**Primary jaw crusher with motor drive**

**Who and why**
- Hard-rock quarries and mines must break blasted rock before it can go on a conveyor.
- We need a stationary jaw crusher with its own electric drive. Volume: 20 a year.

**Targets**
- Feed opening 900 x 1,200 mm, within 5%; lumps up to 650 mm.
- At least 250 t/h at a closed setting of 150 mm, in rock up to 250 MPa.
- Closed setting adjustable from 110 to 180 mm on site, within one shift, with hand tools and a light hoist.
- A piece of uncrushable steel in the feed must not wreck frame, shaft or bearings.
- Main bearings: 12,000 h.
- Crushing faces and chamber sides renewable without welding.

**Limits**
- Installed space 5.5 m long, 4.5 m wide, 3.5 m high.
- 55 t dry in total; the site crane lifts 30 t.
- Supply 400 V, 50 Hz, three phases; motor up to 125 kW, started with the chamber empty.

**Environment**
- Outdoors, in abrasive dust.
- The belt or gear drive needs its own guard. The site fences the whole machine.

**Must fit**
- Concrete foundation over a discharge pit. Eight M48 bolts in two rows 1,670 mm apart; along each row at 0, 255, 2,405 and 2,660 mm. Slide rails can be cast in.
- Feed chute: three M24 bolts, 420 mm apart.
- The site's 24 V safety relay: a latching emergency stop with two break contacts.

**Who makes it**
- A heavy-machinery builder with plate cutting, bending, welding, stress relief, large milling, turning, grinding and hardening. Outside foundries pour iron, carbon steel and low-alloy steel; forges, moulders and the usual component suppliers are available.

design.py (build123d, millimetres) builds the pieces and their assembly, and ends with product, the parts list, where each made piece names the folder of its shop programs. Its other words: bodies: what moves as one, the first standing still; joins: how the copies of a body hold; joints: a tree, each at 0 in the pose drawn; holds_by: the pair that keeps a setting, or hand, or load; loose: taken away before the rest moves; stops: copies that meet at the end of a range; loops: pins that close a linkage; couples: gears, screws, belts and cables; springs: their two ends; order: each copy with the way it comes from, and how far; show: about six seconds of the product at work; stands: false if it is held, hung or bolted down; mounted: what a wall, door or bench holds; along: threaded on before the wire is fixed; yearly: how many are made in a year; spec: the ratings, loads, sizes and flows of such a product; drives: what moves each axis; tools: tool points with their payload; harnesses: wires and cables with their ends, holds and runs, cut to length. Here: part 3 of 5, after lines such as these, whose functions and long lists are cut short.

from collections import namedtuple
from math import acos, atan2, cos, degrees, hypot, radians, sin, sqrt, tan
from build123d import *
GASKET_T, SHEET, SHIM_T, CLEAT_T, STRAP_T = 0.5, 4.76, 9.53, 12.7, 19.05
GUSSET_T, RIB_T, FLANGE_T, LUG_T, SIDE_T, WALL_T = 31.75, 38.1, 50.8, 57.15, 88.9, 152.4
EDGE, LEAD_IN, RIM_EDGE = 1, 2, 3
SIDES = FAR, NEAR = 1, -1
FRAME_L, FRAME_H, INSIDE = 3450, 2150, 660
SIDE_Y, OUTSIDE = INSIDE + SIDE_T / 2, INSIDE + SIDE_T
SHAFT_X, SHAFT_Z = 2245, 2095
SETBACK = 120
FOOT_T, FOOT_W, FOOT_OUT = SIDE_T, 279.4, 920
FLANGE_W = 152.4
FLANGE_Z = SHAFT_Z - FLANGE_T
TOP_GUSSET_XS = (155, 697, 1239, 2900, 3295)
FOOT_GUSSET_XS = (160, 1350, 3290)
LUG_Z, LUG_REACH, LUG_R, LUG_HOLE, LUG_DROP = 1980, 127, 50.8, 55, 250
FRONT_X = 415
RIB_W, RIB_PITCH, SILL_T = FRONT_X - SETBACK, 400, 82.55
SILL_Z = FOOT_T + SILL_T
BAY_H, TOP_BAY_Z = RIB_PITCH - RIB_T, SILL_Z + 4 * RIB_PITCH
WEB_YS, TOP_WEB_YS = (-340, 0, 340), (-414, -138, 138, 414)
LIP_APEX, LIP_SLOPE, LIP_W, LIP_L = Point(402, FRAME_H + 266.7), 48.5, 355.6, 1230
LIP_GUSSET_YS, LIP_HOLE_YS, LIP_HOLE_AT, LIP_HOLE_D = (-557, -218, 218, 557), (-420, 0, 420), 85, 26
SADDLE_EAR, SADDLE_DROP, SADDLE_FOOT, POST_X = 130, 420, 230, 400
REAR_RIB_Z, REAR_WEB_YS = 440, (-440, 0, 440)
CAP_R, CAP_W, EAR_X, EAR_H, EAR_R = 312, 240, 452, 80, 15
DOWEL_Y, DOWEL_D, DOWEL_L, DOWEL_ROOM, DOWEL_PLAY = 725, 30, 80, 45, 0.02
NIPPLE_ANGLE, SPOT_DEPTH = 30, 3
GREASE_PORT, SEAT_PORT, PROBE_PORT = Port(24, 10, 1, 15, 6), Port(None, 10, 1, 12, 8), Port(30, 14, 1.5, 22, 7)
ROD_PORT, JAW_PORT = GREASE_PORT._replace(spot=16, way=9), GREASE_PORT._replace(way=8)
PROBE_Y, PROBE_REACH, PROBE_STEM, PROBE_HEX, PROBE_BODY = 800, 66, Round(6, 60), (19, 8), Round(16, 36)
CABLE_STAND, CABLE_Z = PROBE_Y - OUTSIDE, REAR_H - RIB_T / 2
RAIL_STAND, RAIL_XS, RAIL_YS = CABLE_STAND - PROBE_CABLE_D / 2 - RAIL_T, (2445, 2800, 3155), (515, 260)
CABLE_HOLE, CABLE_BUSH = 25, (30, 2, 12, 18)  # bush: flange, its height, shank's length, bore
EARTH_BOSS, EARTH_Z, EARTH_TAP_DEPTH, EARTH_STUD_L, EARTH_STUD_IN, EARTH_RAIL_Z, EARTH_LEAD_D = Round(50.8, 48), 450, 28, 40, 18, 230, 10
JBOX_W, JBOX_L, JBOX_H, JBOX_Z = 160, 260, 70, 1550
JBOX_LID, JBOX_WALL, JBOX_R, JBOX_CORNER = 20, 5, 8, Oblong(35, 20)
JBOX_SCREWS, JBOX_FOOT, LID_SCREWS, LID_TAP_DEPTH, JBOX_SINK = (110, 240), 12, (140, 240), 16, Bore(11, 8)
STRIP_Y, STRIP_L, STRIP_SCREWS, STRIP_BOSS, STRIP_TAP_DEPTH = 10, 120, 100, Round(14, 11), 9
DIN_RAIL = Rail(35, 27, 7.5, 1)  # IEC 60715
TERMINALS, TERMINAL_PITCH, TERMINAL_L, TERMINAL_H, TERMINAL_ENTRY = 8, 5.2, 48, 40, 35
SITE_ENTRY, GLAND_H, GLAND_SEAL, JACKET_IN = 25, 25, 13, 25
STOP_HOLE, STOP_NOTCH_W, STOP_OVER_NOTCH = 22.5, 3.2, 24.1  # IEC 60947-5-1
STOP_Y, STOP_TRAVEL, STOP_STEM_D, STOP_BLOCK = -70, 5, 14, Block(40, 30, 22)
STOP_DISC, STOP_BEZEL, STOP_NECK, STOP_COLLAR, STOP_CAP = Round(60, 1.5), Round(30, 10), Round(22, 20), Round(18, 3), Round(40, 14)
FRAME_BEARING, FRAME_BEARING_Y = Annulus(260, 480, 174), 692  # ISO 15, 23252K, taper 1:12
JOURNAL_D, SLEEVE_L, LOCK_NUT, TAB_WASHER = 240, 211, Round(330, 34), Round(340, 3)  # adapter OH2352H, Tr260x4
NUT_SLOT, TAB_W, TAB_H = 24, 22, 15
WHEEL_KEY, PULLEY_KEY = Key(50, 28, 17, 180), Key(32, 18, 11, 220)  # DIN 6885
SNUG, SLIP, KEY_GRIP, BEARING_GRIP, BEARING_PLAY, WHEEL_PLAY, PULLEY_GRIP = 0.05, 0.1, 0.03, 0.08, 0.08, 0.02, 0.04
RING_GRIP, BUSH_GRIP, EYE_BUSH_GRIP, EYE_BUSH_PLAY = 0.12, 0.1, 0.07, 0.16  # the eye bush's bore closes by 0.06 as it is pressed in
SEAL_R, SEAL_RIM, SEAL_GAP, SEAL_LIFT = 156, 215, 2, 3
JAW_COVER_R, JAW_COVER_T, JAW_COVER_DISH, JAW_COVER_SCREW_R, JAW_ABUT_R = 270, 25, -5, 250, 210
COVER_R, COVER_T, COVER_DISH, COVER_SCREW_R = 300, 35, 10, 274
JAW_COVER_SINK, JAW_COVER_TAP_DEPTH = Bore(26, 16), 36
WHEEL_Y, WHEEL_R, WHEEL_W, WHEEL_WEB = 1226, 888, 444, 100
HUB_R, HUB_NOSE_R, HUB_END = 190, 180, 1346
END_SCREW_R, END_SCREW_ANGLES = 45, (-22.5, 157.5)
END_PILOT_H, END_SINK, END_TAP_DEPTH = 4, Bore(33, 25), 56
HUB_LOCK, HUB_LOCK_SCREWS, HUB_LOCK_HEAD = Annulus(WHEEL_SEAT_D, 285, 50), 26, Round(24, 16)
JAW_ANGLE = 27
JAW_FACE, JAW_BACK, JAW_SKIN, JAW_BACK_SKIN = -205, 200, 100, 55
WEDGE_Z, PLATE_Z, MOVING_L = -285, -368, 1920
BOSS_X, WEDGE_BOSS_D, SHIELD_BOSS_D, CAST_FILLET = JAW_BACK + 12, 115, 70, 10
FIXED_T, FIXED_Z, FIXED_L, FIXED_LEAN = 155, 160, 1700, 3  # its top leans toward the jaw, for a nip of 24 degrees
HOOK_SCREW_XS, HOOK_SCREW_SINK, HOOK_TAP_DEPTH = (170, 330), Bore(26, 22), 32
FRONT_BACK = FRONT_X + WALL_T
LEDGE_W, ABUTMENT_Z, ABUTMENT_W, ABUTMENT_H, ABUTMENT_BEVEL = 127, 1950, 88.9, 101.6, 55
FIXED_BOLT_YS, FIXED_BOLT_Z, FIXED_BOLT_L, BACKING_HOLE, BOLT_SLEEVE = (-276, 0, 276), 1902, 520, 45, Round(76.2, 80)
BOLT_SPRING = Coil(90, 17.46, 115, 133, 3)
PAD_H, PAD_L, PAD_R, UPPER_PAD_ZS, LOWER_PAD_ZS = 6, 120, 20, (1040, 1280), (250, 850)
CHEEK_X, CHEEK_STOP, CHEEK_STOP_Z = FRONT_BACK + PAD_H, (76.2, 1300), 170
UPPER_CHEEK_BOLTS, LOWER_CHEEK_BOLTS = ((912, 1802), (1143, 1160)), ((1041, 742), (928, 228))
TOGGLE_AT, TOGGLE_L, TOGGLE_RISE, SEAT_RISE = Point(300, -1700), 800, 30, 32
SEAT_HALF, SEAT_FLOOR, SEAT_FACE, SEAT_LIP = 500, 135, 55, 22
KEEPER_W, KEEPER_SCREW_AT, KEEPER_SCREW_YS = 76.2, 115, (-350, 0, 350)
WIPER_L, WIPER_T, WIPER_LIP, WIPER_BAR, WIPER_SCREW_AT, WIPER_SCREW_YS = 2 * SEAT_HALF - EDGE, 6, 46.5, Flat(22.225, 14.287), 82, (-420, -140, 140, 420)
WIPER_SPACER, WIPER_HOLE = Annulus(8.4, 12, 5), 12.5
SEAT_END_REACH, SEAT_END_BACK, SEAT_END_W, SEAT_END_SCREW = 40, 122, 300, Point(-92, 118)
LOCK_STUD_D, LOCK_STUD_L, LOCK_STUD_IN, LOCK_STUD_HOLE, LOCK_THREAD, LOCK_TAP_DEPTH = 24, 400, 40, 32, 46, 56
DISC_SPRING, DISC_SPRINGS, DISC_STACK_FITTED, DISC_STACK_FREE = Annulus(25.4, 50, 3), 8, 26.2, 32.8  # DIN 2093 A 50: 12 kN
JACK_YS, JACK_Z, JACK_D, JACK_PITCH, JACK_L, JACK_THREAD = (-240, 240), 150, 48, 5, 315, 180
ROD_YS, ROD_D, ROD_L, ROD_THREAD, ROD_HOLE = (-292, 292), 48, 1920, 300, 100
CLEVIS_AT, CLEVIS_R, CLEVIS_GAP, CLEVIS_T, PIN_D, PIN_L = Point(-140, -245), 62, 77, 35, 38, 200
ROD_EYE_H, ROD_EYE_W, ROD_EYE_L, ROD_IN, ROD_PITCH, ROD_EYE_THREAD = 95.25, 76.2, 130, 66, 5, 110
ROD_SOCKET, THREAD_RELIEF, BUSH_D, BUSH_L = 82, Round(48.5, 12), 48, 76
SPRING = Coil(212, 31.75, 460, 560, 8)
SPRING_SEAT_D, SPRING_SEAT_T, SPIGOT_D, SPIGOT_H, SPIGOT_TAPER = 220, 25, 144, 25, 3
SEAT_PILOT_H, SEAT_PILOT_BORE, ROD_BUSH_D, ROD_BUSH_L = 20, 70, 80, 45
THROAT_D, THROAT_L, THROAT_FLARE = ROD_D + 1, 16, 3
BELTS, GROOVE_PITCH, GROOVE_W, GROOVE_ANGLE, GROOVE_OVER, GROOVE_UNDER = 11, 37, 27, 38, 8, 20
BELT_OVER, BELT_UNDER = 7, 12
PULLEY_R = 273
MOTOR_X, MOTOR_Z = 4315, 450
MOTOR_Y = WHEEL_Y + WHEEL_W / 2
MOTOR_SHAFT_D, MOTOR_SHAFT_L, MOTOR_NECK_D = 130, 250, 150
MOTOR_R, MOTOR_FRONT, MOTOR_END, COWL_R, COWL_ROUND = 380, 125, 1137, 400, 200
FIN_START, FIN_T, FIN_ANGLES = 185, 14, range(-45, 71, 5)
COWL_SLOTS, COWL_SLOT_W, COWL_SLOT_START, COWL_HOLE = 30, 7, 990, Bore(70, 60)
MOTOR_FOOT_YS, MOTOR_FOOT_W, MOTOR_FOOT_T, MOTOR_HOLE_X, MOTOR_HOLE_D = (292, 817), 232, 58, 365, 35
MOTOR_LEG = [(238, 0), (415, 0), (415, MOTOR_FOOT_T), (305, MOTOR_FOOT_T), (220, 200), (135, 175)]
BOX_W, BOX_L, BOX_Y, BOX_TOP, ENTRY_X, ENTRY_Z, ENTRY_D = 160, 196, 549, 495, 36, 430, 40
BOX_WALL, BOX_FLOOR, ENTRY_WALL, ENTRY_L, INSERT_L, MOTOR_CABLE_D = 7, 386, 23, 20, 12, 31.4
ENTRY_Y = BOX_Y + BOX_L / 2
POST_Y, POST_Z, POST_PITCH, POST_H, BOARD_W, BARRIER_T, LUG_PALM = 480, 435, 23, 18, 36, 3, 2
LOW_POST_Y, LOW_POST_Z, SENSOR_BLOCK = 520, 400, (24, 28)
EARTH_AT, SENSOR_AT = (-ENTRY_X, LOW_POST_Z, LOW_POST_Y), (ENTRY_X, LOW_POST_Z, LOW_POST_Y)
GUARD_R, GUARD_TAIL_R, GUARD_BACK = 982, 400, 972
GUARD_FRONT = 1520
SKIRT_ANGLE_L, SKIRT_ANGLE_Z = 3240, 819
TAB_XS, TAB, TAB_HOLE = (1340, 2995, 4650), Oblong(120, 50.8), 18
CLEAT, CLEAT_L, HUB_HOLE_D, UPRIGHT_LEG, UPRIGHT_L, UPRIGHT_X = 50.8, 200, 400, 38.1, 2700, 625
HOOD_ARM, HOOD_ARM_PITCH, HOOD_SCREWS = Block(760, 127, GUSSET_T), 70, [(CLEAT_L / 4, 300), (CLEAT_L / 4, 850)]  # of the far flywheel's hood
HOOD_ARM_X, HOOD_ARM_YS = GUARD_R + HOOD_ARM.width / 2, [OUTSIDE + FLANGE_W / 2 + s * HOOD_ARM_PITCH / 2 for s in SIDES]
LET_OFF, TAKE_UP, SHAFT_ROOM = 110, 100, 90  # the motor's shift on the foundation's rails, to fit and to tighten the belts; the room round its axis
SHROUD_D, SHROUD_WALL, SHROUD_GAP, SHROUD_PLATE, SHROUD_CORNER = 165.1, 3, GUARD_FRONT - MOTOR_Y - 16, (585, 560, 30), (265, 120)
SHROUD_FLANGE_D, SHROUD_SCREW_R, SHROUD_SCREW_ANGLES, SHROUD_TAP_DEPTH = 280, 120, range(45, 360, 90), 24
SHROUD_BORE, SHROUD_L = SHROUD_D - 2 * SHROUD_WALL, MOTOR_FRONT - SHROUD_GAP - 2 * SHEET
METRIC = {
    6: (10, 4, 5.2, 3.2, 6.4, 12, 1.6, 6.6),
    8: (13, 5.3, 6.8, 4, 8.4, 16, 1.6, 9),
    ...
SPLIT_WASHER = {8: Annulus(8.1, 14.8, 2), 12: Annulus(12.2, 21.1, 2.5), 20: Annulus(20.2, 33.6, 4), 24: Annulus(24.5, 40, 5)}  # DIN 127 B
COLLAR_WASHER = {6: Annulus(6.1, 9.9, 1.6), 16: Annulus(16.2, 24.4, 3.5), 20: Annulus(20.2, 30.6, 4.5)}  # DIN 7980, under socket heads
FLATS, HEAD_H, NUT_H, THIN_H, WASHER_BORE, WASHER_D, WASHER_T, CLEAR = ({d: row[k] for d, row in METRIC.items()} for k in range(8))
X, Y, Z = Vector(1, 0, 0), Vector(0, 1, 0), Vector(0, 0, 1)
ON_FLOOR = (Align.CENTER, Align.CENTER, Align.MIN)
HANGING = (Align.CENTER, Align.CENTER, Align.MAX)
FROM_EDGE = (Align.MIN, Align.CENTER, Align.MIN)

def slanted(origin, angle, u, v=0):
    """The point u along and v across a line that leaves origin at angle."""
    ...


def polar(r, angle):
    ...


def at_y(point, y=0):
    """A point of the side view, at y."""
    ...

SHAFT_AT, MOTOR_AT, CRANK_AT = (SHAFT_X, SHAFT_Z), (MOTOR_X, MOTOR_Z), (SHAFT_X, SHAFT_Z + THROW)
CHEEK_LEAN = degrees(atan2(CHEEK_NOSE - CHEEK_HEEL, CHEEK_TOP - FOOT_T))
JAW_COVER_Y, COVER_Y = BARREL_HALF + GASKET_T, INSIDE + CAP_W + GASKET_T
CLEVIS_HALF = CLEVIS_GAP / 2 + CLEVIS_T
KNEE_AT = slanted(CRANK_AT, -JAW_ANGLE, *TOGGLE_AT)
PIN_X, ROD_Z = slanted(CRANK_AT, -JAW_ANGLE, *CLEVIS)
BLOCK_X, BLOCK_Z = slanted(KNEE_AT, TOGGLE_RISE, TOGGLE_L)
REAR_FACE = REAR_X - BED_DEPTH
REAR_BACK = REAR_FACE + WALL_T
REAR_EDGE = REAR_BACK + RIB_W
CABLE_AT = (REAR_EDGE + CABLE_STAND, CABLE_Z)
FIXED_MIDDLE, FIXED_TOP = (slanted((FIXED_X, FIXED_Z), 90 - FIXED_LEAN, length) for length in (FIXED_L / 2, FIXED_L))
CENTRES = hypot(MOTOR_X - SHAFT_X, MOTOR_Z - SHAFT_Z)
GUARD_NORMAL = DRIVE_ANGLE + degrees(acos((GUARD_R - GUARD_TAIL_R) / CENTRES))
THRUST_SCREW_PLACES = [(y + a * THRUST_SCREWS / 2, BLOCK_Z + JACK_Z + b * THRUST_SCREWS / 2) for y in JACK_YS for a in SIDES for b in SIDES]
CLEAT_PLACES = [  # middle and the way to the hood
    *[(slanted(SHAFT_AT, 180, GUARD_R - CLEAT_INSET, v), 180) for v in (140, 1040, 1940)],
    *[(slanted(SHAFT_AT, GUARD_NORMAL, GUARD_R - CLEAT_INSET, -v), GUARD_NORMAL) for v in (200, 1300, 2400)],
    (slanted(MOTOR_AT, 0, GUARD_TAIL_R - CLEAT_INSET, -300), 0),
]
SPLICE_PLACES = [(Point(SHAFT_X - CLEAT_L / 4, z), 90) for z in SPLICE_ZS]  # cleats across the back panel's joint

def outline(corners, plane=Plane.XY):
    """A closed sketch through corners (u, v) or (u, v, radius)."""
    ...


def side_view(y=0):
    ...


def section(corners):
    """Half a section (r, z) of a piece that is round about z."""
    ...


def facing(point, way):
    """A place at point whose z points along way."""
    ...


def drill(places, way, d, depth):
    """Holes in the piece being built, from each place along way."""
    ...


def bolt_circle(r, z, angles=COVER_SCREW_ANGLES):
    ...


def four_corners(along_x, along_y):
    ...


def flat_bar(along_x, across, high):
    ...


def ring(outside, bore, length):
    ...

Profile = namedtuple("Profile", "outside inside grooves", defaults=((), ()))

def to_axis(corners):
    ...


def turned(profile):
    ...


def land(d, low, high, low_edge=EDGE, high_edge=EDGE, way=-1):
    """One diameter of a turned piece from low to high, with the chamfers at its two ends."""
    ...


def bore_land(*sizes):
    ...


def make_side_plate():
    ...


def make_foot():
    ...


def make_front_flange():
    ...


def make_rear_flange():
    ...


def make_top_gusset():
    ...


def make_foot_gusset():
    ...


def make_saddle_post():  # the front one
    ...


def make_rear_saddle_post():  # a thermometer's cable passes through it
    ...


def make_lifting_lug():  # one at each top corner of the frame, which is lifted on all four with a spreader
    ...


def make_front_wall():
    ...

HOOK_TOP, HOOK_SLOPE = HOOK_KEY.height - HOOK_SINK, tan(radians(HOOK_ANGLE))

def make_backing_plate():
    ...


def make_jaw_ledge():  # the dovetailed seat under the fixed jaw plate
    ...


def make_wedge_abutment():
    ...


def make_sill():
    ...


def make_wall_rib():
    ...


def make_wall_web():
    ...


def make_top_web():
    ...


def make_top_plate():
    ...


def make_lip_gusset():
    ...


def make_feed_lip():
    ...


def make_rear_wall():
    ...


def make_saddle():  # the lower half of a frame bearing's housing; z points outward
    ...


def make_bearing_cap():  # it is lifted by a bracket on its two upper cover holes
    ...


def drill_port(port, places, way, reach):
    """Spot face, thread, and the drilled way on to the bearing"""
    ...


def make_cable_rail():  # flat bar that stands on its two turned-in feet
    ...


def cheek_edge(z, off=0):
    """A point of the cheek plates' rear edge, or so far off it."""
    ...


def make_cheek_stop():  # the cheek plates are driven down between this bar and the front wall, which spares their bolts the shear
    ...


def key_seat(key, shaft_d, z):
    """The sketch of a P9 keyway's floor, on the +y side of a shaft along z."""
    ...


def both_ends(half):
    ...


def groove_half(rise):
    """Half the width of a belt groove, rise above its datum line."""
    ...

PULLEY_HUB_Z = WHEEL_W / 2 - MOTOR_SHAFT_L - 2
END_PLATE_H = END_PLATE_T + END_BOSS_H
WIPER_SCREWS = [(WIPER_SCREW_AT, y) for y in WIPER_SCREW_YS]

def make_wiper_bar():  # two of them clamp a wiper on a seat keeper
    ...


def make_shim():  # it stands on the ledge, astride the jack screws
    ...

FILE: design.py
def make_rod_eye():
    with BuildPart() as eye:
        with BuildSketch(side_view()):
            Circle(ROD_EYE_H / 2)
            Rectangle(ROD_EYE_L, ROD_EYE_H, align=(Align.MIN, Align.CENTER))
            Circle(BUSH_D / 2, mode=Mode.SUBTRACT)
        extrude(amount=ROD_EYE_W / 2, both=True)
        drill([(ROD_EYE_L, 0, 0)], -X, ROD_D, ROD_SOCKET)
        chamfer(eye.edges().filter_by(GeomType.CIRCLE).group_by(Axis.X)[-1], EDGE)
        drill([(ROD_EYE_L - ROD_SOCKET, 0, 0)], X, *THREAD_RELIEF)
    return eye.part


SPIGOT_TOP, ROD_BUSH_Z = SPRING_SEAT_T + SPIGOT_H, (SPRING_SEAT_T - ROD_BUSH_L) / 2
ROD_PORT_AT, ROD_PORT_REACH = (0, SPRING_SEAT_D / 2, SPRING_SEAT_T / 2), (SPRING_SEAT_D - ROD_BUSH_D) / 2 + LEAD_IN
SPRING_SEAT_PROFILE = Profile(
    land(ROD_HOLE + BUSH_GRIP, -SEAT_PILOT_H, 0, LEAD_IN, 0) + land(SPRING_SEAT_D, 0, SPRING_SEAT_T) + [(SPIGOT_D / 2, SPRING_SEAT_T), (SPIGOT_D / 2 - SPIGOT_TAPER, SPIGOT_TOP)],
    bore_land(SEAT_PILOT_BORE, -SEAT_PILOT_H, ROD_BUSH_Z, EDGE, 0) + bore_land(ROD_BUSH_D, ROD_BUSH_Z, SPIGOT_TOP, 0))
ROD_BUSH_PROFILE = Profile(
    land(ROD_BUSH_D + BUSH_GRIP, 0, ROD_BUSH_L),
    [(THROAT_D / 2 + THROAT_FLARE, 0), *bore_land(THROAT_D, (ROD_BUSH_L - THROAT_L) / 2, (ROD_BUSH_L + THROAT_L) / 2, 0, 0), (THROAT_D / 2 + THROAT_FLARE, ROD_BUSH_L)])
SPRING_CAP_PROFILE = Profile([(SPIGOT_D / 2 - SPIGOT_TAPER, -SPIGOT_H), (SPIGOT_D / 2, 0)] + land(SPRING_SEAT_D, 0, SPRING_SEAT_T), bore_land(THROAT_D, -SPIGOT_H, SPRING_SEAT_T))


def make_spring_seat():  # it carries the rod's bush
    with BuildPart() as seat:
        add(turned(SPRING_SEAT_PROFILE))
        drill_port(ROD_PORT, [ROD_PORT_AT], -Y, ROD_PORT_REACH)
    return seat.part


def make_rod_bush():  # pressed into a spring seat with its hole on the grease way; the rod slides and rocks in its throat
    with BuildPart() as bush:
        add(turned(ROD_BUSH_PROFILE))
        drill([(0, 0, ROD_BUSH_L / 2)], Y, GREASE_PORT.way, ROD_BUSH_D)
    return bush.part


def make_spring_cap():
    return turned(SPRING_CAP_PROFILE)


def coil(outside, wire, fitted, *_):  # the room that a coil with closed and ground ends takes
    return ring(outside, outside - 2 * wire, fitted)


def make_return_spring():
    return coil(*SPRING)


def make_bolt_spring():
    return coil(*BOLT_SPRING)


def spigot_washer_profile(outside, wire, *_):
    return Profile(land(round(outside - 2 * wire - 1), -CLEAT_T, 0, EDGE, 0) + land(outside, 0, CLEAT_T), bore_land(WASHER_BORE[36], -CLEAT_T, CLEAT_T))


SPRING_WASHER_PROFILE = spigot_washer_profile(*BOLT_SPRING)


def make_spring_washer():  # its spigot centres a bolt spring
    return turned(SPRING_WASHER_PROFILE)


# Guard


def guard_sketch(inset):
    """The guard's side view, inset from its outside."""
    head, tail = GUARD_R - inset, GUARD_TAIL_R - inset
    with BuildSketch() as sketch:
        with BuildLine():
            Polyline(slanted(SHAFT_AT, 180, head), (SHAFT_X - head, 0), (MOTOR_X + tail, 0), slanted(MOTOR_AT, 0, tail))
            CenterArc(MOTOR_AT, tail, 0, GUARD_NORMAL)
            Line(slanted(MOTOR_AT, GUARD_NORMAL, tail), slanted(SHAFT_AT, GUARD_NORMAL, head))
            CenterArc(SHAFT_AT, head, GUARD_NORMAL, 180 - GUARD_NORMAL)
        make_face()
    return sketch.sketch


def back_panel(keep):
    """It is parted at the shaft, and each part slides out from behind the wheel."""
    with BuildPart() as panel:
        extrude(guard_sketch(0), SHEET, dir=Z)
        with Locations(SHAFT_AT):
            Hole(HUB_HOLE_D / 2)
        with Locations(*[p for p, _ in CLEAT_PLACES + SPLICE_PLACES]):
            Hole(CLEAR[12] / 2)
        split(bisect_by=Plane.YZ.offset(SHAFT_X), keep=keep)
    return panel.part


def make_guard_back():
    return back_panel(Keep.TOP)


def make_guard_back_leaf():
    return back_panel(Keep.BOTTOM)


def make_guard_wrap():
    width = GUARD_FRONT - GUARD_BACK - 2 * SHEET
    with BuildPart() as wrap:
        extrude(guard_sketch(0), width, dir=Z)
        extrude(guard_sketch(SHEET), width, dir=Z, mode=Mode.SUBTRACT)
    return wrap.part


def make_guard_front():
    left, right, top = MOTOR_X - LET_OFF - SHAFT_ROOM, MOTOR_X + TAKE_UP + SHAFT_ROOM, MOTOR_Z + SHAFT_ROOM
    arch = [(left, 0), (right, 0), (right, top, SHAFT_ROOM), (left, top, SHAFT_ROOM)]  # it drops over the shaft's shroud
    with BuildPart() as panel:
        with BuildSketch():
            add(guard_sketch(0))
            add(outline(arch), mode=Mode.SUBTRACT)
        extrude(amount=SHEET)
    return panel.part


def make_guard_tab():
    with BuildPart() as tab:
        Box(*TAB, STRAP_T, align=ON_FLOOR)
        Hole(TAB_HOLE / 2)  # for an M16 floor anchor
    return tab.part


def make_guard_cleat():
    with BuildPart() as cleat:
        Box(CLEAT, CLEAT_L, CLEAT_T, align=ON_FLOOR)
        Hole(12 / 2)
    return cleat.part


def angle_steel(length):
    with BuildPart() as angle:
        with BuildSketch():
            Rectangle(UPRIGHT_LEG, SHEET, align=Align.MIN)
            Rectangle(SHEET, UPRIGHT_LEG, align=Align.MIN)
        extrude(amount=length)
    return angle.part


def make_guard_upright():  # it keeps the back panel from drumming
    return angle_steel(UPRIGHT_L)


def make_skirt_angle():  # it stiffens the front panel
    return angle_steel(SKIRT_ANGLE_L)


def make_shroud_flange():
    with BuildPart() as flange:
        add(ring(SHROUD_FLANGE_D, SHROUD_BORE, SHEET))
        with Locations(*bolt_circle(SHROUD_SCREW_R, 0, SHROUD_SCREW_ANGLES)):
            Hole(CLEAR[12] / 2)
    return flange.part


def make_shroud_tube():  # it covers the shaft between motor and guard
    return ring(SHROUD_D, SHROUD_BORE, SHROUD_L)


def make_shroud_plate():  # it goes with the motor, and shuts the guard's arch from inside over the belts' whole take-up
    with BuildPart() as plate:
        with BuildSketch(), Locations(SHROUD_CORNER):
            RectangleRounded(*SHROUD_PLATE, align=Align.MAX)
        extrude(amount=SHEET)
        Hole(SHROUD_BORE / 2)
    return plate.part


def hood_corners(inset=0):
    """Half of the far flywheel's eight-sided hood, on the +x side of the shaft; its flat side takes an arm."""
    r = GUARD_R - inset
    k = r * tan(radians(22.5))
    return [(0, -r), (k, -r), (r, -k), (r, k), (k, r), (0, r)]


def make_wheel_hood_back():
    with BuildPart() as panel:
        extrude(outline(hood_corners()), SHEET, dir=Z)
        Hole(HUB_HOLE_D / 2)
    return panel.part


def make_wheel_hood_rim():
    with BuildPart() as rim:
        extrude(outline(hood_corners() + hood_corners(SHEET)[::-1]), GUARD_FRONT - GUARD_BACK - 2 * SHEET, dir=Z)
    return rim.part


def make_wheel_hood_front():
    with BuildPart() as panel:
        extrude(outline(hood_corners()), SHEET, dir=Z)
        with Locations(*HOOD_SCREWS):
            Hole(CLEAR[12] / 2)
    return panel.part


def make_wheel_hood_arm():  # it lies on the frame's top flange, and carries half the hood
    with BuildPart() as arm:
        add(flat_bar(*HOOD_ARM))
        with Locations(*[(y - GUARD_FRONT + HOOD_ARM.length, 0) for y in HOOD_ARM_YS]):
            Hole(CLEAR[20] / 2)
    return arm.part


# Bought units

SHROUD_SCREWS = bolt_circle(SHROUD_SCREW_R, MOTOR_FRONT, SHROUD_SCREW_ANGLES)

def make_motor_case():
    """z runs from the shaft's shoulder to the fan cowl, y points up."""
    cowl = MOTOR_END - COWL_ROUND
    hole_r, hole_floor = COWL_HOLE.d / 2, MOTOR_END - COWL_HOLE.depth
    neck = (MOTOR_NECK_D + SLIP) / 2
    shell = [(neck, MOTOR_FRONT), (MOTOR_R, MOTOR_FRONT, 15), (MOTOR_R, cowl - 10), (COWL_R, cowl - 10), (COWL_R, MOTOR_END, COWL_ROUND),
             (hole_r, MOTOR_END), (hole_r, hole_floor), (0, hole_floor), (0, cowl), (neck, cowl)]
    with BuildPart() as slot:
        with BuildSketch(Plane.YZ):
            with Locations((COWL_R - COWL_ROUND, cowl)):
                Circle(COWL_ROUND + 5)
                Circle(COWL_ROUND - 15, mode=Mode.SUBTRACT)
            with Locations((COWL_R - COWL_ROUND + 2, COWL_SLOT_START)):
                Rectangle(COWL_R, COWL_R, align=Align.MIN, mode=Mode.INTERSECT)
        extrude(amount=COWL_SLOT_W / 2, both=True)
    with BuildPart() as leg:
        extrude(outline(MOTOR_LEG), MOTOR_FOOT_W / 2, both=True)
        fillet(leg.edges().filter_by(Axis.Y).group_by(Axis.X)[-1], 35)
        drill([(MOTOR_HOLE_X, 0, 0)], Y, MOTOR_HOLE_D, MOTOR_FOOT_T)
    with BuildPart() as case:
        revolve(section(shell), Axis.Z)
        with BuildSketch(Plane.XY.offset(FIN_START)):
            with Locations(*[Rot(Z=90 + s * (90 - a)) * Pos(MOTOR_R - 1, 0) for s in SIDES for a in FIN_ANGLES]):
                Rectangle(2 * (COWL_R - MOTOR_R), FIN_T)
        extrude(amount=cowl - 5 - FIN_START)
        with PolarLocations(0, COWL_SLOTS):
            add(slot.part, mode=Mode.SUBTRACT)
        with Locations(*[Location((0, -MOTOR_Z, z), (0, turn, 0)) for z in MOTOR_FOOT_YS for turn in (0, 180)]):
            add(leg.part)
        with Locations((0, BOX_TOP - BOX_WALL, BOX_Y)):  # terminal box with two M40x1.5 entries
            Box(BOX_W, BOX_TOP - MOTOR_R + 20, BOX_L, align=(Align.CENTER, Align.MAX, Align.CENTER))
        with Locations((0, BOX_FLOOR, ENTRY_Y - ENTRY_WALL)):
            Box(BOX_W - 2 * BOX_WALL, BOX_TOP, BOX_L - BOX_WALL - ENTRY_WALL, align=(Align.CENTER, Align.MIN, Align.MAX), mode=Mode.SUBTRACT)
        drill([(s * ENTRY_X, ENTRY_Z, ENTRY_Y) for s in SIDES], -Z, ENTRY_D, ENTRY_L)
        drill([(s * ENTRY_X, ENTRY_Z, ENTRY_Y) for s in SIDES], -Z, ENTRY_D - 6, ENTRY_WALL)
        drill(SHROUD_SCREWS, Z, 12, SHROUD_TAP_DEPTH)
        with Locations(facing(EARTH_AT, Y)):  # M8 earth stud
            Cylinder(POST_PITCH / 2, LOW_POST_Z - BOX_FLOOR, align=HANGING)
            Cylinder(8 / 2, POST_H, align=ON_FLOOR)
    return case.part


def make_terminal_lid():
    with BuildPart() as lid:
        with Locations((0, BOX_TOP, BOX_Y)):
            Box(BOX_W, BOX_WALL, BOX_L, align=(Align.CENTER, Align.MAX, Align.CENTER))
    return lid.part


def make_terminal_board():  # six M8 studs between barriers, and a two-way block for the thermistors
    with BuildPart() as board:
        with Locations(Location((0, POST_Z, POST_Y), (-90, 0, 0))):
            Box(6 * POST_PITCH + BARRIER_T, BOARD_W, POST_Z - BOX_FLOOR, align=HANGING)
            with GridLocations(POST_PITCH, 0, 6, 1):
                Cylinder(8 / 2, POST_H, align=ON_FLOOR)
            with GridLocations(POST_PITCH, 0, 7, 1):
                Box(BARRIER_T, BOARD_W, POST_H, align=ON_FLOOR)
        with Locations(SENSOR_AT):
            Box(*SENSOR_BLOCK, LOW_POST_Y - POST_Y, align=HANGING)
    return board.part


def make_motor_shaft():
    with BuildPart() as shaft:
        Cylinder((MOTOR_SHAFT_D + PULLEY_GRIP) / 2, MOTOR_SHAFT_L, align=HANGING)  # IEC 60072, m6
        chamfer(shaft.edges().sort_by(Axis.Z)[0], 3)
        Cylinder(MOTOR_NECK_D / 2, MOTOR_END - COWL_ROUND - SLIP, align=ON_FLOOR)
        extrude(key_seat(PULLEY_KEY, MOTOR_SHAFT_D, -MOTOR_SHAFT_L / 2), PULLEY_KEY.height, dir=Y, mode=Mode.SUBTRACT)
        drill([(0, 0, -MOTOR_SHAFT_L)], Z, 24, 56)
    return shaft.part


def make_v_belt():
    """It lies round the flywheel at the origin and the pulley on +x."""
    large, small = WHEEL_R - GROOVE_OVER, PULLEY_R - GROOVE_OVER
    leave = degrees(acos((large - small) / CENTRES))
    top, bottom = groove_half(BELT_OVER), groove_half(-BELT_UNDER)
    with BuildPart() as belt:
        with BuildLine() as path:
            CenterArc((0, 0), large, leave, 360 - 2 * leave)
            Line(polar(large, -leave), slanted((CENTRES, 0), -leave, small))
            CenterArc((CENTRES, 0), small, -leave, 2 * leave)
            Line(slanted((CENTRES, 0), leave, small), polar(large, leave))
        across = Plane(polar(large, leave), x_dir=polar(1, leave), z_dir=polar(1, leave + 90))
        sweep(outline([(-BELT_UNDER, -bottom), (BELT_OVER, -top), (BELT_OVER, top), (-BELT_UNDER, bottom)], across), path.wire())
    return belt.part


def raceway_r(bearing):
    """The radius of the outer ring's spherical raceway."""
    bore, outside, width = bearing
    return outside / 2 - (outside - bore) / 11


def bearing_outer(bearing):
    bore, outside, width = bearing
    with BuildPart() as outer:
        Cylinder(outside / 2, width, align=ON_FLOOR)
        with Locations((0, 0, width / 2)):
            Sphere(raceway_r(bearing), mode=Mode.SUBTRACT)
    return outer.part


def bearing_inner(bearing, taper=0):
    """The inner ring with its two rows of rollers as one body"""
    bore, outside, width = bearing
    land = SEAL_R + 4
    with BuildPart() as inner:
        with Locations((0, 0, width / 2)):
            Sphere(raceway_r(bearing) - SNUG)
            Cylinder(outside / 2, width - 24, mode=Mode.INTERSECT)
            Cylinder(outside / 2, 14, mode=Mode.SUBTRACT)
        Cylinder(land, width, align=ON_FLOOR)
        revolve(section([(0, 0), ((bore + taper * width) / 2, 0), (bore / 2, width), (0, width)]), Axis.Z, mode=Mode.SUBTRACT)
    return inner.part


def make_adapter_sleeve():
    """As its nut has drawn it tight on the journal, with the slot for the washer's inner tab."""
    (bore, outside, width), grip = FRAME_BEARING, (JOURNAL_D - BEARING_GRIP) / 2
    with BuildPart() as sleeve:
        revolve(section([(grip, 0), ((bore + width / 12) / 2, 0), (bore / 2, width), (bore / 2, SLEEVE_L), (grip, SLEEVE_L)]), Axis.Z)
        with Locations((0, 0, width)):
            Box(bore, NUT_SLOT, SLEEVE_L, align=FROM_EDGE, mode=Mode.SUBTRACT)
    return sleeve.part


def make_tab_washer():
    """One tab lies in the sleeve's slot, and one is bent up into the nut's."""
    outside, thickness = TAB_WASHER
    with BuildPart() as piece:
        add(ring(outside, FRAME_BEARING.bore + EDGE / 2, thickness))
        with Locations((JOURNAL_D / 2 + EDGE, 0)):
            Box(TAB_H, TAB_W, thickness, align=FROM_EDGE)
        with Locations(((LOCK_NUT.d - NUT_SLOT) / 2 + EDGE, 0)):
            Box(thickness, TAB_W, TAB_H, align=FROM_EDGE)
    return piece.part


def make_sleeve_nut():
    outside, height = LOCK_NUT
    with BuildPart() as nut:
        add(ring(outside, FRAME_BEARING.bore, height))
        with PolarLocations(outside / 2, 8):
            Box(NUT_SLOT, NUT_SLOT, height, align=ON_FLOOR, mode=Mode.SUBTRACT)
    return nut.part


def make_locking_assembly():
    """Two slit rings, as their screws have spread them between shaft and hub, in one body with their cones"""
    (bore, outside, width), (head_d, head_h) = HUB_LOCK, HUB_LOCK_HEAD
    with BuildPart() as lock:
        add(ring(outside, bore, width))
        with BuildSketch(Plane.XY.offset(width)), PolarLocations((bore + outside) / 4, HUB_LOCK_SCREWS):
            Circle(head_d / 2)
            RegularPolygon(head_d / 3, 6, mode=Mode.SUBTRACT)
        extrude(amount=head_h)
    return lock.part


def make_eye_bush():  # pressed into a rod eye, it rocks on the clevis bolt without grease
    return turned(Profile(land(BUSH_D + EYE_BUSH_GRIP, 0, BUSH_L), bore_land(PIN_D + EYE_BUSH_PLAY, 0, BUSH_L)))


def make_disc_spring_stack():  # it keeps a locking wedge drawn up as the ways bed in; the room that it takes
    return ring(DISC_SPRING.outside, DISC_SPRING.bore, DISC_STACK_FITTED)


def parallel_key(key):
    width, height, depth, length = key
    with BuildPart() as piece:
        with BuildSketch():
            SlotOverall(length, width, rotation=90)
        extrude(amount=height)
    return piece.part


def hexagon(flats, height):
    corner = flats / sqrt(3)
    edge = (corner - flats / 2) * tan(radians(30))
    with BuildPart() as piece:
        with BuildSketch():
            RegularPolygon(corner, 6)
        extrude(amount=height)
        revolve(section([(0, 0), (flats / 2, 0), (2 * corner - flats / 2, 2 * edge), (2 * corner - flats / 2, height - 2 * edge), (flats / 2, height), (0, height)]), Axis.Z, mode=Mode.INTERSECT)
    return piece.part


def hex_bolt(d, length):
    with BuildPart() as bolt:
        add(hexagon(FLATS[d], HEAD_H[d]))
        Cylinder(d / 2, length, align=HANGING)
    return bolt.part


def hex_nut(d, heights=NUT_H):
    with BuildPart() as nut:
        add(hexagon(FLATS[d], heights[d]))
        Hole(d / 2)
    return nut.part


def self_locking_nut(d):
    """ISO 7042: as high as its thread is wide; its crimped crown grips the bolt."""
    with BuildPart() as nut:
        add(hexagon(FLATS[d], NUT_H[d]))
        with Locations((0, 0, NUT_H[d])):
            Cone(FLATS[d] / 2 - EDGE, (FLATS[d] + d) / 4, d - NUT_H[d], align=ON_FLOOR)
        Hole(d / 2)
    return nut.part


def make_wiper_spacer():
    return ring(WIPER_SPACER.outside, WIPER_SPACER.bore, WIPER_SPACER.width)


def washer(d):
    return ring(WASHER_D[d], WASHER_BORE[d], WASHER_T[d])


def split_washer(bore, outside, thickness):
    """As its screw has pressed it flat."""
    with BuildPart() as piece:
        add(ring(outside, bore, thickness))
        Box(outside, EDGE, thickness, align=FROM_EDGE, mode=Mode.SUBTRACT)
    return piece.part


def cap_screw(d, length, key):
    with BuildPart() as screw:
        Cylinder(0.75 * d, d, align=ON_FLOOR)
        Cylinder(d / 2, length, align=HANGING)
        with BuildSketch(Plane.XY.offset(d)):
            RegularPolygon(key / sqrt(3), 6)
        extrude(amount=-0.55 * d, mode=Mode.SUBTRACT)
    return screw.part


def square_bolt(d, length, flats, head):
    with BuildPart() as bolt:
        with BuildSketch():
            RectangleRounded(flats, flats, 5)
        extrude(amount=head)
        Cylinder(d / 2, length, align=HANGING)
        chamfer(bolt.edges().sort_by(Axis.Z)[0], 2)
    return bolt.part


def stud(d, length):
    with BuildPart() as rod:
        Cylinder(d / 2, length, align=HANGING)
        chamfer(rod.edges().filter_by(GeomType.CIRCLE), 0.6)
    return rod.part


def make_dowel():
    with BuildPart() as dowel:
        Cylinder(DOWEL_D / 2, DOWEL_L, align=ON_FLOOR)
    return dowel.part


def make_clevis_bolt():
    with BuildPart() as bolt:
        add(hex_bolt(36, PIN_L))
        Cylinder((PIN_D - SNUG) / 2, 2 * CLEVIS_HALF - 4, align=HANGING)
    return bolt.part


def make_grease_nipple():
    with BuildPart() as nipple:
        add(hexagon(11, 4))
        revolve(section([(0, -5.5), (5, -5.5), (5, 0), (3.5, 4), (2.4, 8), (3.25, 9.5), (2.2, 12), (0, 12)]), Axis.Z)
        Hole(1)
    return nipple.part


def make_bearing_thermometer():  # z = 0 bears on the spot face; its M12 socket lies in the top
    (stem_d, stem_l), (body_d, body_h) = PROBE_STEM, PROBE_BODY
    with BuildPart() as probe:
        add(hexagon(*PROBE_HEX))
        Cylinder(body_d / 2, body_h, align=ON_FLOOR)
        Cylinder(PROBE_PORT.thread / 2, 12, align=HANGING)
        Cylinder(stem_d / 2, stem_l, align=HANGING)
    return probe.part


def make_cable_bush():
    flange, flange_h, length, bore = CABLE_BUSH
    with BuildPart() as bush:
        Cylinder(flange / 2, flange_h, align=ON_FLOOR)
        Cylinder(CABLE_HOLE / 2, length, align=HANGING)
        Hole(bore / 2)
        fillet(bush.edges().filter_by(GeomType.CIRCLE).group_by(SortBy.RADIUS)[0], flange_h)
    return bush.part


def cable_gland(d, flats, cable_d):
    """As its cap nut has drawn the seal tight on the cable."""
    neck, cap, bore = 0.4 * flats, 0.56 * flats, d / 2 - 3
    with BuildPart() as gland:
        add(hexagon(flats, 3.5))
        revolve(section(to_axis([(d / 2, -8), (d / 2, 0), (neck, 0), (neck, 5.5), (cap, 5.5), (cap, 19), (neck, GLAND_H)])), Axis.Z)
        Hole(bore)
        with Locations((0, 0, GLAND_SEAL - 6)):
            add(ring(2 * bore, cable_d, 12))
    return gland.part


# The junction box's cable entries, the middle of its terminals, and the screws of their rail
PROBE_ENTRIES = [Vector(s * JBOX_W / 2, CABLE_Z - JBOX_Z, CABLE_STAND - SHIM_T) for s in SIDES]
SITE_ENTRY_AT, TERMINALS_AT = Vector(0, -JBOX_L / 2, SITE_ENTRY), Vector(0, STRIP_Y, TERMINAL_ENTRY)
JBOX_THREADS = [  # mouth, way, thread, pitch, depth
    *[(at, X * -s, 16, 1.5, JBOX_WALL) for at, s in zip(PROBE_ENTRIES, SIDES)], (SITE_ENTRY_AT, Y, 20, 1.5, JBOX_WALL),
    *[(Vector(*p, JBOX_H), -Z, 6, 1, LID_TAP_DEPTH) for p in four_corners(*LID_SCREWS)],
    *[(Vector(s * STRIP_SCREWS / 2, STRIP_Y, STRIP_BOSS.length), -Z, 6, 1, STRIP_TAP_DEPTH) for s in SIDES],
]


def box_shell(height, floor):
    """Half of the junction box, hollow from floor upward; its solid corners take the screws."""
    with BuildPart() as shell:
        with BuildSketch():
            RectangleRounded(JBOX_W, JBOX_L, JBOX_R)
        extrude(amount=height)
        with BuildSketch(Plane.XY.offset(floor)):
            Rectangle(JBOX_W - 2 * JBOX_WALL, JBOX_L - 2 * JBOX_CORNER.width)
            Rectangle(JBOX_W - 2 * JBOX_CORNER.length, JBOX_L - 2 * JBOX_WALL)
        extrude(amount=height - JBOX_WALL, mode=Mode.SUBTRACT)
    return shell.part


def make_junction_box():
    with BuildPart() as box:
        add(box_shell(JBOX_H, JBOX_WALL))
        with Locations(*[(s * STRIP_SCREWS / 2, STRIP_Y) for s in SIDES]):
            Cylinder(STRIP_BOSS.d / 2, STRIP_BOSS.length, align=ON_FLOOR)
        with Locations(*[(*p, JBOX_H) for p in four_corners(*JBOX_SCREWS)]):
            CounterBoreHole(CLEAR[6] / 2, JBOX_SINK.d / 2, JBOX_H - JBOX_FOOT)
        for mouth, way, d, _, depth in JBOX_THREADS:
            drill([mouth], way, d, depth)
    return box.part


def stop_hole():
    with BuildSketch() as hole:
        Circle(STOP_HOLE / 2)
        Rectangle(STOP_NOTCH_W, STOP_OVER_NOTCH - STOP_HOLE / 2, align=(Align.CENTER, Align.MIN))
    return hole.sketch


def make_junction_box_lid():
    with BuildPart() as lid:
        add(box_shell(JBOX_LID, 0))
        with Locations(*[(*p, JBOX_LID) for p in four_corners(*LID_SCREWS)]):
            CounterBoreHole(CLEAR[6] / 2, JBOX_SINK.d / 2, JBOX_SINK.depth)
        extrude(Pos(0, STOP_Y) * stop_hole(), JBOX_LID, mode=Mode.SUBTRACT)
    return lid.part


def make_terminal_strip():
    brim, crown, height, sheet = DIN_RAIL
    half = [(0, crown / 2), (height - sheet, crown / 2), (height - sheet, brim / 2), (height, brim / 2), (height, crown / 2 - sheet), (sheet, crown / 2 - sheet)]
    xs = [(k - (TERMINALS - 1) / 2) * TERMINAL_PITCH for k in range(TERMINALS)]
    with BuildPart() as strip:
        extrude(outline([(y, z) for z, y in both_ends(half)], Plane.YZ), STRIP_L / 2, both=True)
        with Locations((0, 0, height)):
            Box(TERMINALS * TERMINAL_PITCH, TERMINAL_L, TERMINAL_H, align=ON_FLOOR)
            Box((TERMINALS + 3) * TERMINAL_PITCH, brim, TERMINAL_H / 2, align=ON_FLOOR)  # end stops
        for s in SIDES:
            drill([(x, s * TERMINAL_L / 2, TERMINAL_ENTRY - STRIP_BOSS.length) for x in xs], Y * -s, 3.5, 10)
            drill([(x, s * TERMINAL_L / 4, height + TERMINAL_H) for x in xs], -Z, 3.5, 10)
            drill([(s * STRIP_SCREWS / 2, 0, 0)], Z, CLEAR[6], sheet)
    return strip.part


def make_stop_disc():
    with BuildPart() as disc:
        Cylinder(STOP_DISC.d / 2, STOP_DISC.length, align=ON_FLOOR)
        extrude(stop_hole(), STOP_DISC.length, mode=Mode.SUBTRACT)
    return disc.part


def make_stop_head():  # z = 0 bears on the yellow disc, and its key lies in the hole's notch
    with BuildPart() as head:
        Cylinder(STOP_BEZEL.d / 2, STOP_BEZEL.length, align=ON_FLOOR)
        Cylinder(STOP_NECK.d / 2, STOP_NECK.length, align=HANGING)
        Box(STOP_NOTCH_W - SLIP, STOP_OVER_NOTCH - STOP_HOLE / 2 - SLIP, JBOX_WALL, align=(Align.CENTER, Align.MIN, Align.MAX))
        Hole(STOP_STEM_D / 2 + SLIP)
        with Locations((0, 0, -STOP_TRAVEL)):
            Cylinder(STOP_COLLAR.d / 2 + SLIP, STOP_TRAVEL + STOP_COLLAR.length, align=ON_FLOOR, mode=Mode.SUBTRACT)
    return head.part


def make_stop_button():
    (cap_d, cap_h), under, foot = STOP_CAP, STOP_BEZEL.length + STOP_TRAVEL + EDGE, STOP_TRAVEL + EDGE - STOP_NECK.length
    with BuildPart() as button:
        revolve(section(to_axis([(STOP_STEM_D / 2, foot), (STOP_STEM_D / 2, under), (cap_d / 2, under), (cap_d / 2, under + cap_h, 8)])), Axis.Z)
        Cylinder(STOP_COLLAR.d / 2, STOP_COLLAR.length, align=ON_FLOOR)
    return button.part


def make_stop_contacts():  # the collar that clamps the head in the lid, with two break contacts
    with BuildPart() as block:
        with Locations((0, 0, -STOP_NECK.length)):
            add(ring(STOP_BEZEL.d, STOP_NECK.d, STOP_NECK.length - STOP_DISC.length - JBOX_WALL))
            Box(*STOP_BLOCK, align=HANGING)
    return block.part


# Places


def outward(side, point, y):
    """On that side, y from the middle: z points outward and y up."""
    return Location(Plane(at_y(point, side * y), x_dir=X * -side, z_dir=Y * side))


def inward(side, point, y):
    return outward(-side, point, -y)


def upright(point, y, turn=0):
    """A piece drawn in the side view, stood up at y; its z points to the drive side."""
    return outward(NEAR, point, -y) * Rot(Z=turn)


def on_wall(side, x, z, way):
    """A gusset square to a side plate, pointing up (1) or down (-1)."""
    return Location(Plane((x, side * OUTSIDE, z), x_dir=Y * side, z_dir=X * side * way))


def on_foot(side, x):
    """A post against a side plate; its y points outward."""
    return Location((x - side * FLANGE_T / 2, side * (OUTSIDE + FLANGE_W / 2), FOOT_T), (0, 0, 90 - 90 * side))


def rail_places(side):
    """The rails of one thermometer's cable: along the side plate, then along the top rear rib; their x points the cable's way."""
    return [*[Location(Plane((x, side * OUTSIDE, CABLE_Z), x_dir=X, z_dir=Y * side)) for x in RAIL_XS],
            *[Location(Plane((REAR_EDGE, side * y, CABLE_Z), x_dir=Y * -side, z_dir=X)) for y in RAIL_YS]]


def bedded(x, z, way):
    """A liner on an upright bed, facing along x that way; its own x points down."""
    return Location(Plane((x, 0, z), x_dir=-Z, z_dir=X * way))


def in_port(mouth, way):
    """On the spot face of a port that is drilled along way."""
    return facing(Vector(mouth) + way * SPOT_DEPTH, -way)


ORIGIN = (0, 0)
JAW = Location(at_y(CRANK_AT), (0, JAW_ANGLE, 0))
BLOCK = Pos(BLOCK_X, 0, BLOCK_Z)
ON_MOTOR = outward(NEAR, MOTOR_AT, MOTOR_Y)
POSTS = [((k - 2.5) * POST_PITCH, POST_Z, POST_Y) for k in range(6)]
FIXED_BED, MOVING_BED = Location(at_y(FIXED_MIDDLE), (0, FIXED_LEAN, 0)) * bedded(0, 0, 1), JAW * bedded(JAW_FACE, PLATE_Z - MOVING_L / 2, -1)
SEATS = [Location(at_y(KNEE_AT), (0, -SEAT_RISE, 0)), BLOCK * Rot(Y=180 - SEAT_RISE)]
KEEPERS = [seat * Rot(X=turn) * bedded(-SEAT_FACE, 0, 1) for seat in SEATS for turn in (0, 180)]
SEAT_ENDS = [seat * Rot(X=turn) * upright(ORIGIN, -SEAT_HALF) for seat in SEATS for turn in (180, 0)]
JACKS = [facing((REAR_BACK, y, BLOCK_Z + JACK_Z), X) for y in JACK_YS]
SPRING_SEATS = [facing((REAR_BACK, y, ROD_Z), X) for y in ROD_YS]
CHEEK_BOLTS = [(s, p) for s in SIDES for p in UPPER_CHEEK_BOLTS + LOWER_CHEEK_BOLTS]
PULLEY_NOSE = WHEEL_Y + PULLEY_HUB_Z
LOCK_SPRING_X = REAR_BACK + WASHER_T[LOCK_STUD_D]
LOCK_NUT_X = LOCK_SPRING_X + DISC_STACK_FITTED + WASHER_T[LOCK_STUD_D]
SLEEVE_X = FRONT_X - BOLT_SLEEVE.length
BOLT_SPRING_END = BOSS_X + BOLT_SPRING.fitted
PROBE_Z = SHAFT_Z - CAP_R + SPOT_DEPTH
ON_JBOX = facing((REAR_EDGE + SHIM_T, 0, JBOX_Z), X)
ON_STOP = ON_JBOX * Pos(0, STOP_Y, JBOX_H + JBOX_LID + STOP_DISC.length)
ON_EARTH_BOSS = facing((FRAME_L + EARTH_BOSS.length, SIDE_Y, EARTH_Z), X)
EARTH_RAIL = Location(Plane((FRAME_L, SIDE_Y, EARTH_RAIL_Z), x_dir=Z, z_dir=X))
CABLE_BUSHES = [(at, way) for s in SIDES for at, way in (
    *[((SHAFT_X + POST_X + e * FLANGE_T / 2, s * PROBE_Y, CABLE_Z), X * e) for e in SIDES], *[(at_y(CABLE_AT, s * SIDE_Y + e * SIDE_T / 2), Y * e) for e in SIDES])]
GUARD_TABS = [*[Pos(x, -GUARD_FRONT - TAB.width / 2) for x in TAB_XS[:-1]],
              Location((MOTOR_X + GUARD_TAIL_R + TAB.width / 2, TAB.length - GUARD_FRONT), 90),  # on the hood's tail, where it lifts clear of the motor
              *[Pos(x, TAB.width / 2 - GUARD_BACK) for x in TAB_XS]]
# The faces under the lock washers
ON_HOOK_KEY = [FIXED_BED * Pos(x, 0, HOOK_TOP - HOOK_SCREW_SINK.depth) for x in HOOK_SCREW_XS]
ON_JAW_COVERS = [JAW * outward(s, ORIGIN, JAW_COVER_Y) * Pos(p) for s in SIDES for p in bolt_circle(JAW_COVER_SCREW_R, JAW_COVER_T - JAW_COVER_SINK.depth)]
ON_COVERS = [outward(s, SHAFT_AT, COVER_Y) * Pos(p) for s in SIDES for p in bolt_circle(COVER_SCREW_R, COVER_T)]
ON_END_PLATES = [outward(s, SHAFT_AT, HUB_END) * Pos(p) for s in SIDES for p in bolt_circle(END_SCREW_R, END_PLATE_H - END_SINK.depth, END_SCREW_ANGLES)]
ON_KEEPERS = [place * Pos(KEEPER_SCREW_AT, y, STRAP_T) for place in KEEPERS for y in KEEPER_SCREW_YS]
ON_WIPER_BARS = [place * Pos(*p, STRAP_T + 2 * WIPER_BAR.thickness + WIPER_SPACER.width) for place in KEEPERS for p in WIPER_SCREWS]
ON_SEAT_ENDS = [place * Pos(SEAT_END_SCREW.u, e * SEAT_END_SCREW.v, STRAP_T) for place in SEAT_ENDS for e in SIDES]
ON_THRUST_CAPS = [facing((REAR_BACK + FLANGE_T, *p), X) for p in THRUST_SCREW_PLACES]
ON_SHROUD = [ON_MOTOR * facing(Vector(p) - Z * SHEET, -Z) for p in SHROUD_SCREWS]
HOOD_TURNS = (0, 180)  # the front half of the far flywheel's hood, and the rear one
HOOD_SPLICES = [outward(FAR, SHAFT_AT, GUARD_FRONT) * Rot(Z=turn) * Pos(*p) for turn in HOOD_TURNS[::-1] for p in HOOD_SCREWS]
ON_HOOD_ARMS = [Pos(SHAFT_X + e * HOOD_ARM_X, y, SHAFT_Z + HOOD_ARM.height) for e in (-1, 1) for y in HOOD_ARM_YS]
ON_GUARD = [inward(NEAR, p, GUARD_BACK) for p, _ in CLEAT_PLACES] + [outward(NEAR, p, GUARD_BACK + SHEET) for p, _ in SPLICE_PLACES] + HOOD_SPLICES
ON_LUGS = [ON_MOTOR * facing(Vector(p) + Y * LUG_PALM, Y) for p in (*POSTS, EARTH_AT)]
ON_BOX_FEET = [ON_JBOX * Pos(*p, JBOX_FOOT) for p in four_corners(*JBOX_SCREWS)]
ON_STRIP = [ON_JBOX * Pos(s * STRIP_SCREWS / 2, STRIP_Y, STRIP_BOSS.length + DIN_RAIL.sheet) for s in SIDES]
ON_LID = [ON_JBOX * Pos(*p, JBOX_H + JBOX_LID - JBOX_SINK.depth) for p in four_corners(*LID_SCREWS)]
OVER_WASHER, OVER_SMALL_WASHER = Pos(Z=SPLIT_WASHER[20].width), Pos(Z=COLLAR_WASHER[6].width)

if __name__ == "__main__":
    side_plate, foot, saddle, lifting_lug = make_side_plate(), make_foot(), make_saddle(), make_lifting_lug()
    top_gusset, foot_gusset, wall_rib, wall_web = make_top_gusset(), make_foot_gusset(), make_wall_rib(), make_wall_web()
    bearing_cap, shim, v_belt, grease_nipple = make_bearing_cap(), make_shim(), make_v_belt(), make_grease_nipple()
    cover_screw, jaw_cover_screw, seat_screw = hex_bolt(20, 70), cap_screw(16, 40, 14), hex_bolt(20, 55)
    lock_washer, jaw_cover_washer = split_washer(*SPLIT_WASHER[20]), split_washer(*COLLAR_WASHER[16])
    wiper_bar, wiper_washer, wiper_screw = make_wiper_bar(), split_washer(*SPLIT_WASHER[8]), hex_bolt(8, 50)
    cable_rail, cable_bush, small_washer = make_cable_rail(), make_cable_bush(), split_washer(*COLLAR_WASHER[6])
    nut = {d: hex_nut(d) for d in METRIC}
    thin_nut = {d: hex_nut(d, THIN_H) for d in (24, 30, 36, 48)}

    assembly = Compound(children=[
        *[upright(ORIGIN, s * SIDE_Y) * side_plate for s in SIDES],  # Side plate
        *[Location((FRAME_L / 2, s * FOOT_OUT, 0), (0, 0, 90 - 90 * s)) * foot for s in SIDES],  # Foot
        *[Pos(SETBACK, s * (OUTSIDE + FLANGE_W / 2), FLANGE_Z) * make_front_flange() for s in SIDES],  # Front flange
        *[Pos(SHAFT_X + EAR_X, s * (OUTSIDE + FLANGE_W / 2), FLANGE_Z) * make_rear_flange() for s in SIDES],  # Rear flange
        *[on_wall(s, x, FLANGE_Z, -1) * top_gusset for s in SIDES for x in TOP_GUSSET_XS],  # Top gusset
        *[on_wall(s, x, FOOT_T, 1) * foot_gusset for s in SIDES for x in FOOT_GUSSET_XS],  # Foot gusset
        *[outward(s, SHAFT_AT, INSIDE) * saddle for s in SIDES],  # Saddle
        *[on_foot(s, SHAFT_X - POST_X) * make_saddle_post() for s in SIDES],  # Saddle post
        *[on_foot(s, SHAFT_X + POST_X) * make_rear_saddle_post() for s in SIDES],  # Rear saddle post
        *[upright((0, LUG_Z), s * SIDE_Y) * lifting_lug for s in SIDES],  # Lifting lug
        *[outward(FAR, (FRAME_L, LUG_Z), s * SIDE_Y) * lifting_lug for s in SIDES],  # Lifting lug
        Pos(FRONT_X, 0, FOOT_T) * make_front_wall(),  # Front wall-1
        Pos(FRONT_BACK, 0, FIXED_Z) * make_backing_plate(),  # Backing plate-1
        Pos(FRONT_BACK, 0, FOOT_T) * make_jaw_ledge(),  # Jaw ledge-1
        Pos(FIXED_TOP.u, 0, ABUTMENT_Z) * make_wedge_abutment(),  # Wedge abutment-1

        *[upright(cheek_edge(CHEEK_STOP_Z, PAD_H), s * (INSIDE - FLANGE_T / 2), -CHEEK_LEAN) * make_cheek_stop() for s in SIDES],  # Cheek stop
        Pos(SETBACK, 0, FOOT_T) * make_sill(),  # Sill-1
        *[Pos(SETBACK, 0, SILL_Z + BAY_H + k * RIB_PITCH) * wall_rib for k in range(4)],  # Wall rib
        *[Pos(REAR_BACK, 0, REAR_RIB_Z - RIB_T + k * RIB_PITCH) * wall_rib for k in range(4)],  # Wall rib
        *[outward(FAR, (FRONT_X, SILL_Z + k * RIB_PITCH), y) * wall_web for k in range(4) for y in WEB_YS],  # Wall web
        *[outward(FAR, (FRONT_X, TOP_BAY_Z), y) * make_top_web() for y in TOP_WEB_YS],  # Top web
        *[upright((REAR_BACK, REAR_RIB_Z + k * RIB_PITCH), y) * wall_web for k in range(3) for y in REAR_WEB_YS],  # Wall web
        Pos(0, 0, FRAME_H - FLANGE_T) * make_top_plate(),  # Top plate-1
        *[upright((LIP_APEX.u, FRAME_H), y) * make_lip_gusset() for y in LIP_GUSSET_YS],  # Lip gusset
        Location(at_y(LIP_APEX), (0, LIP_SLOPE, 0)) * make_feed_lip(),  # Feed lip-1
        Pos(REAR_FACE, 0, FOOT_T) * make_rear_wall(),  # Rear wall-1
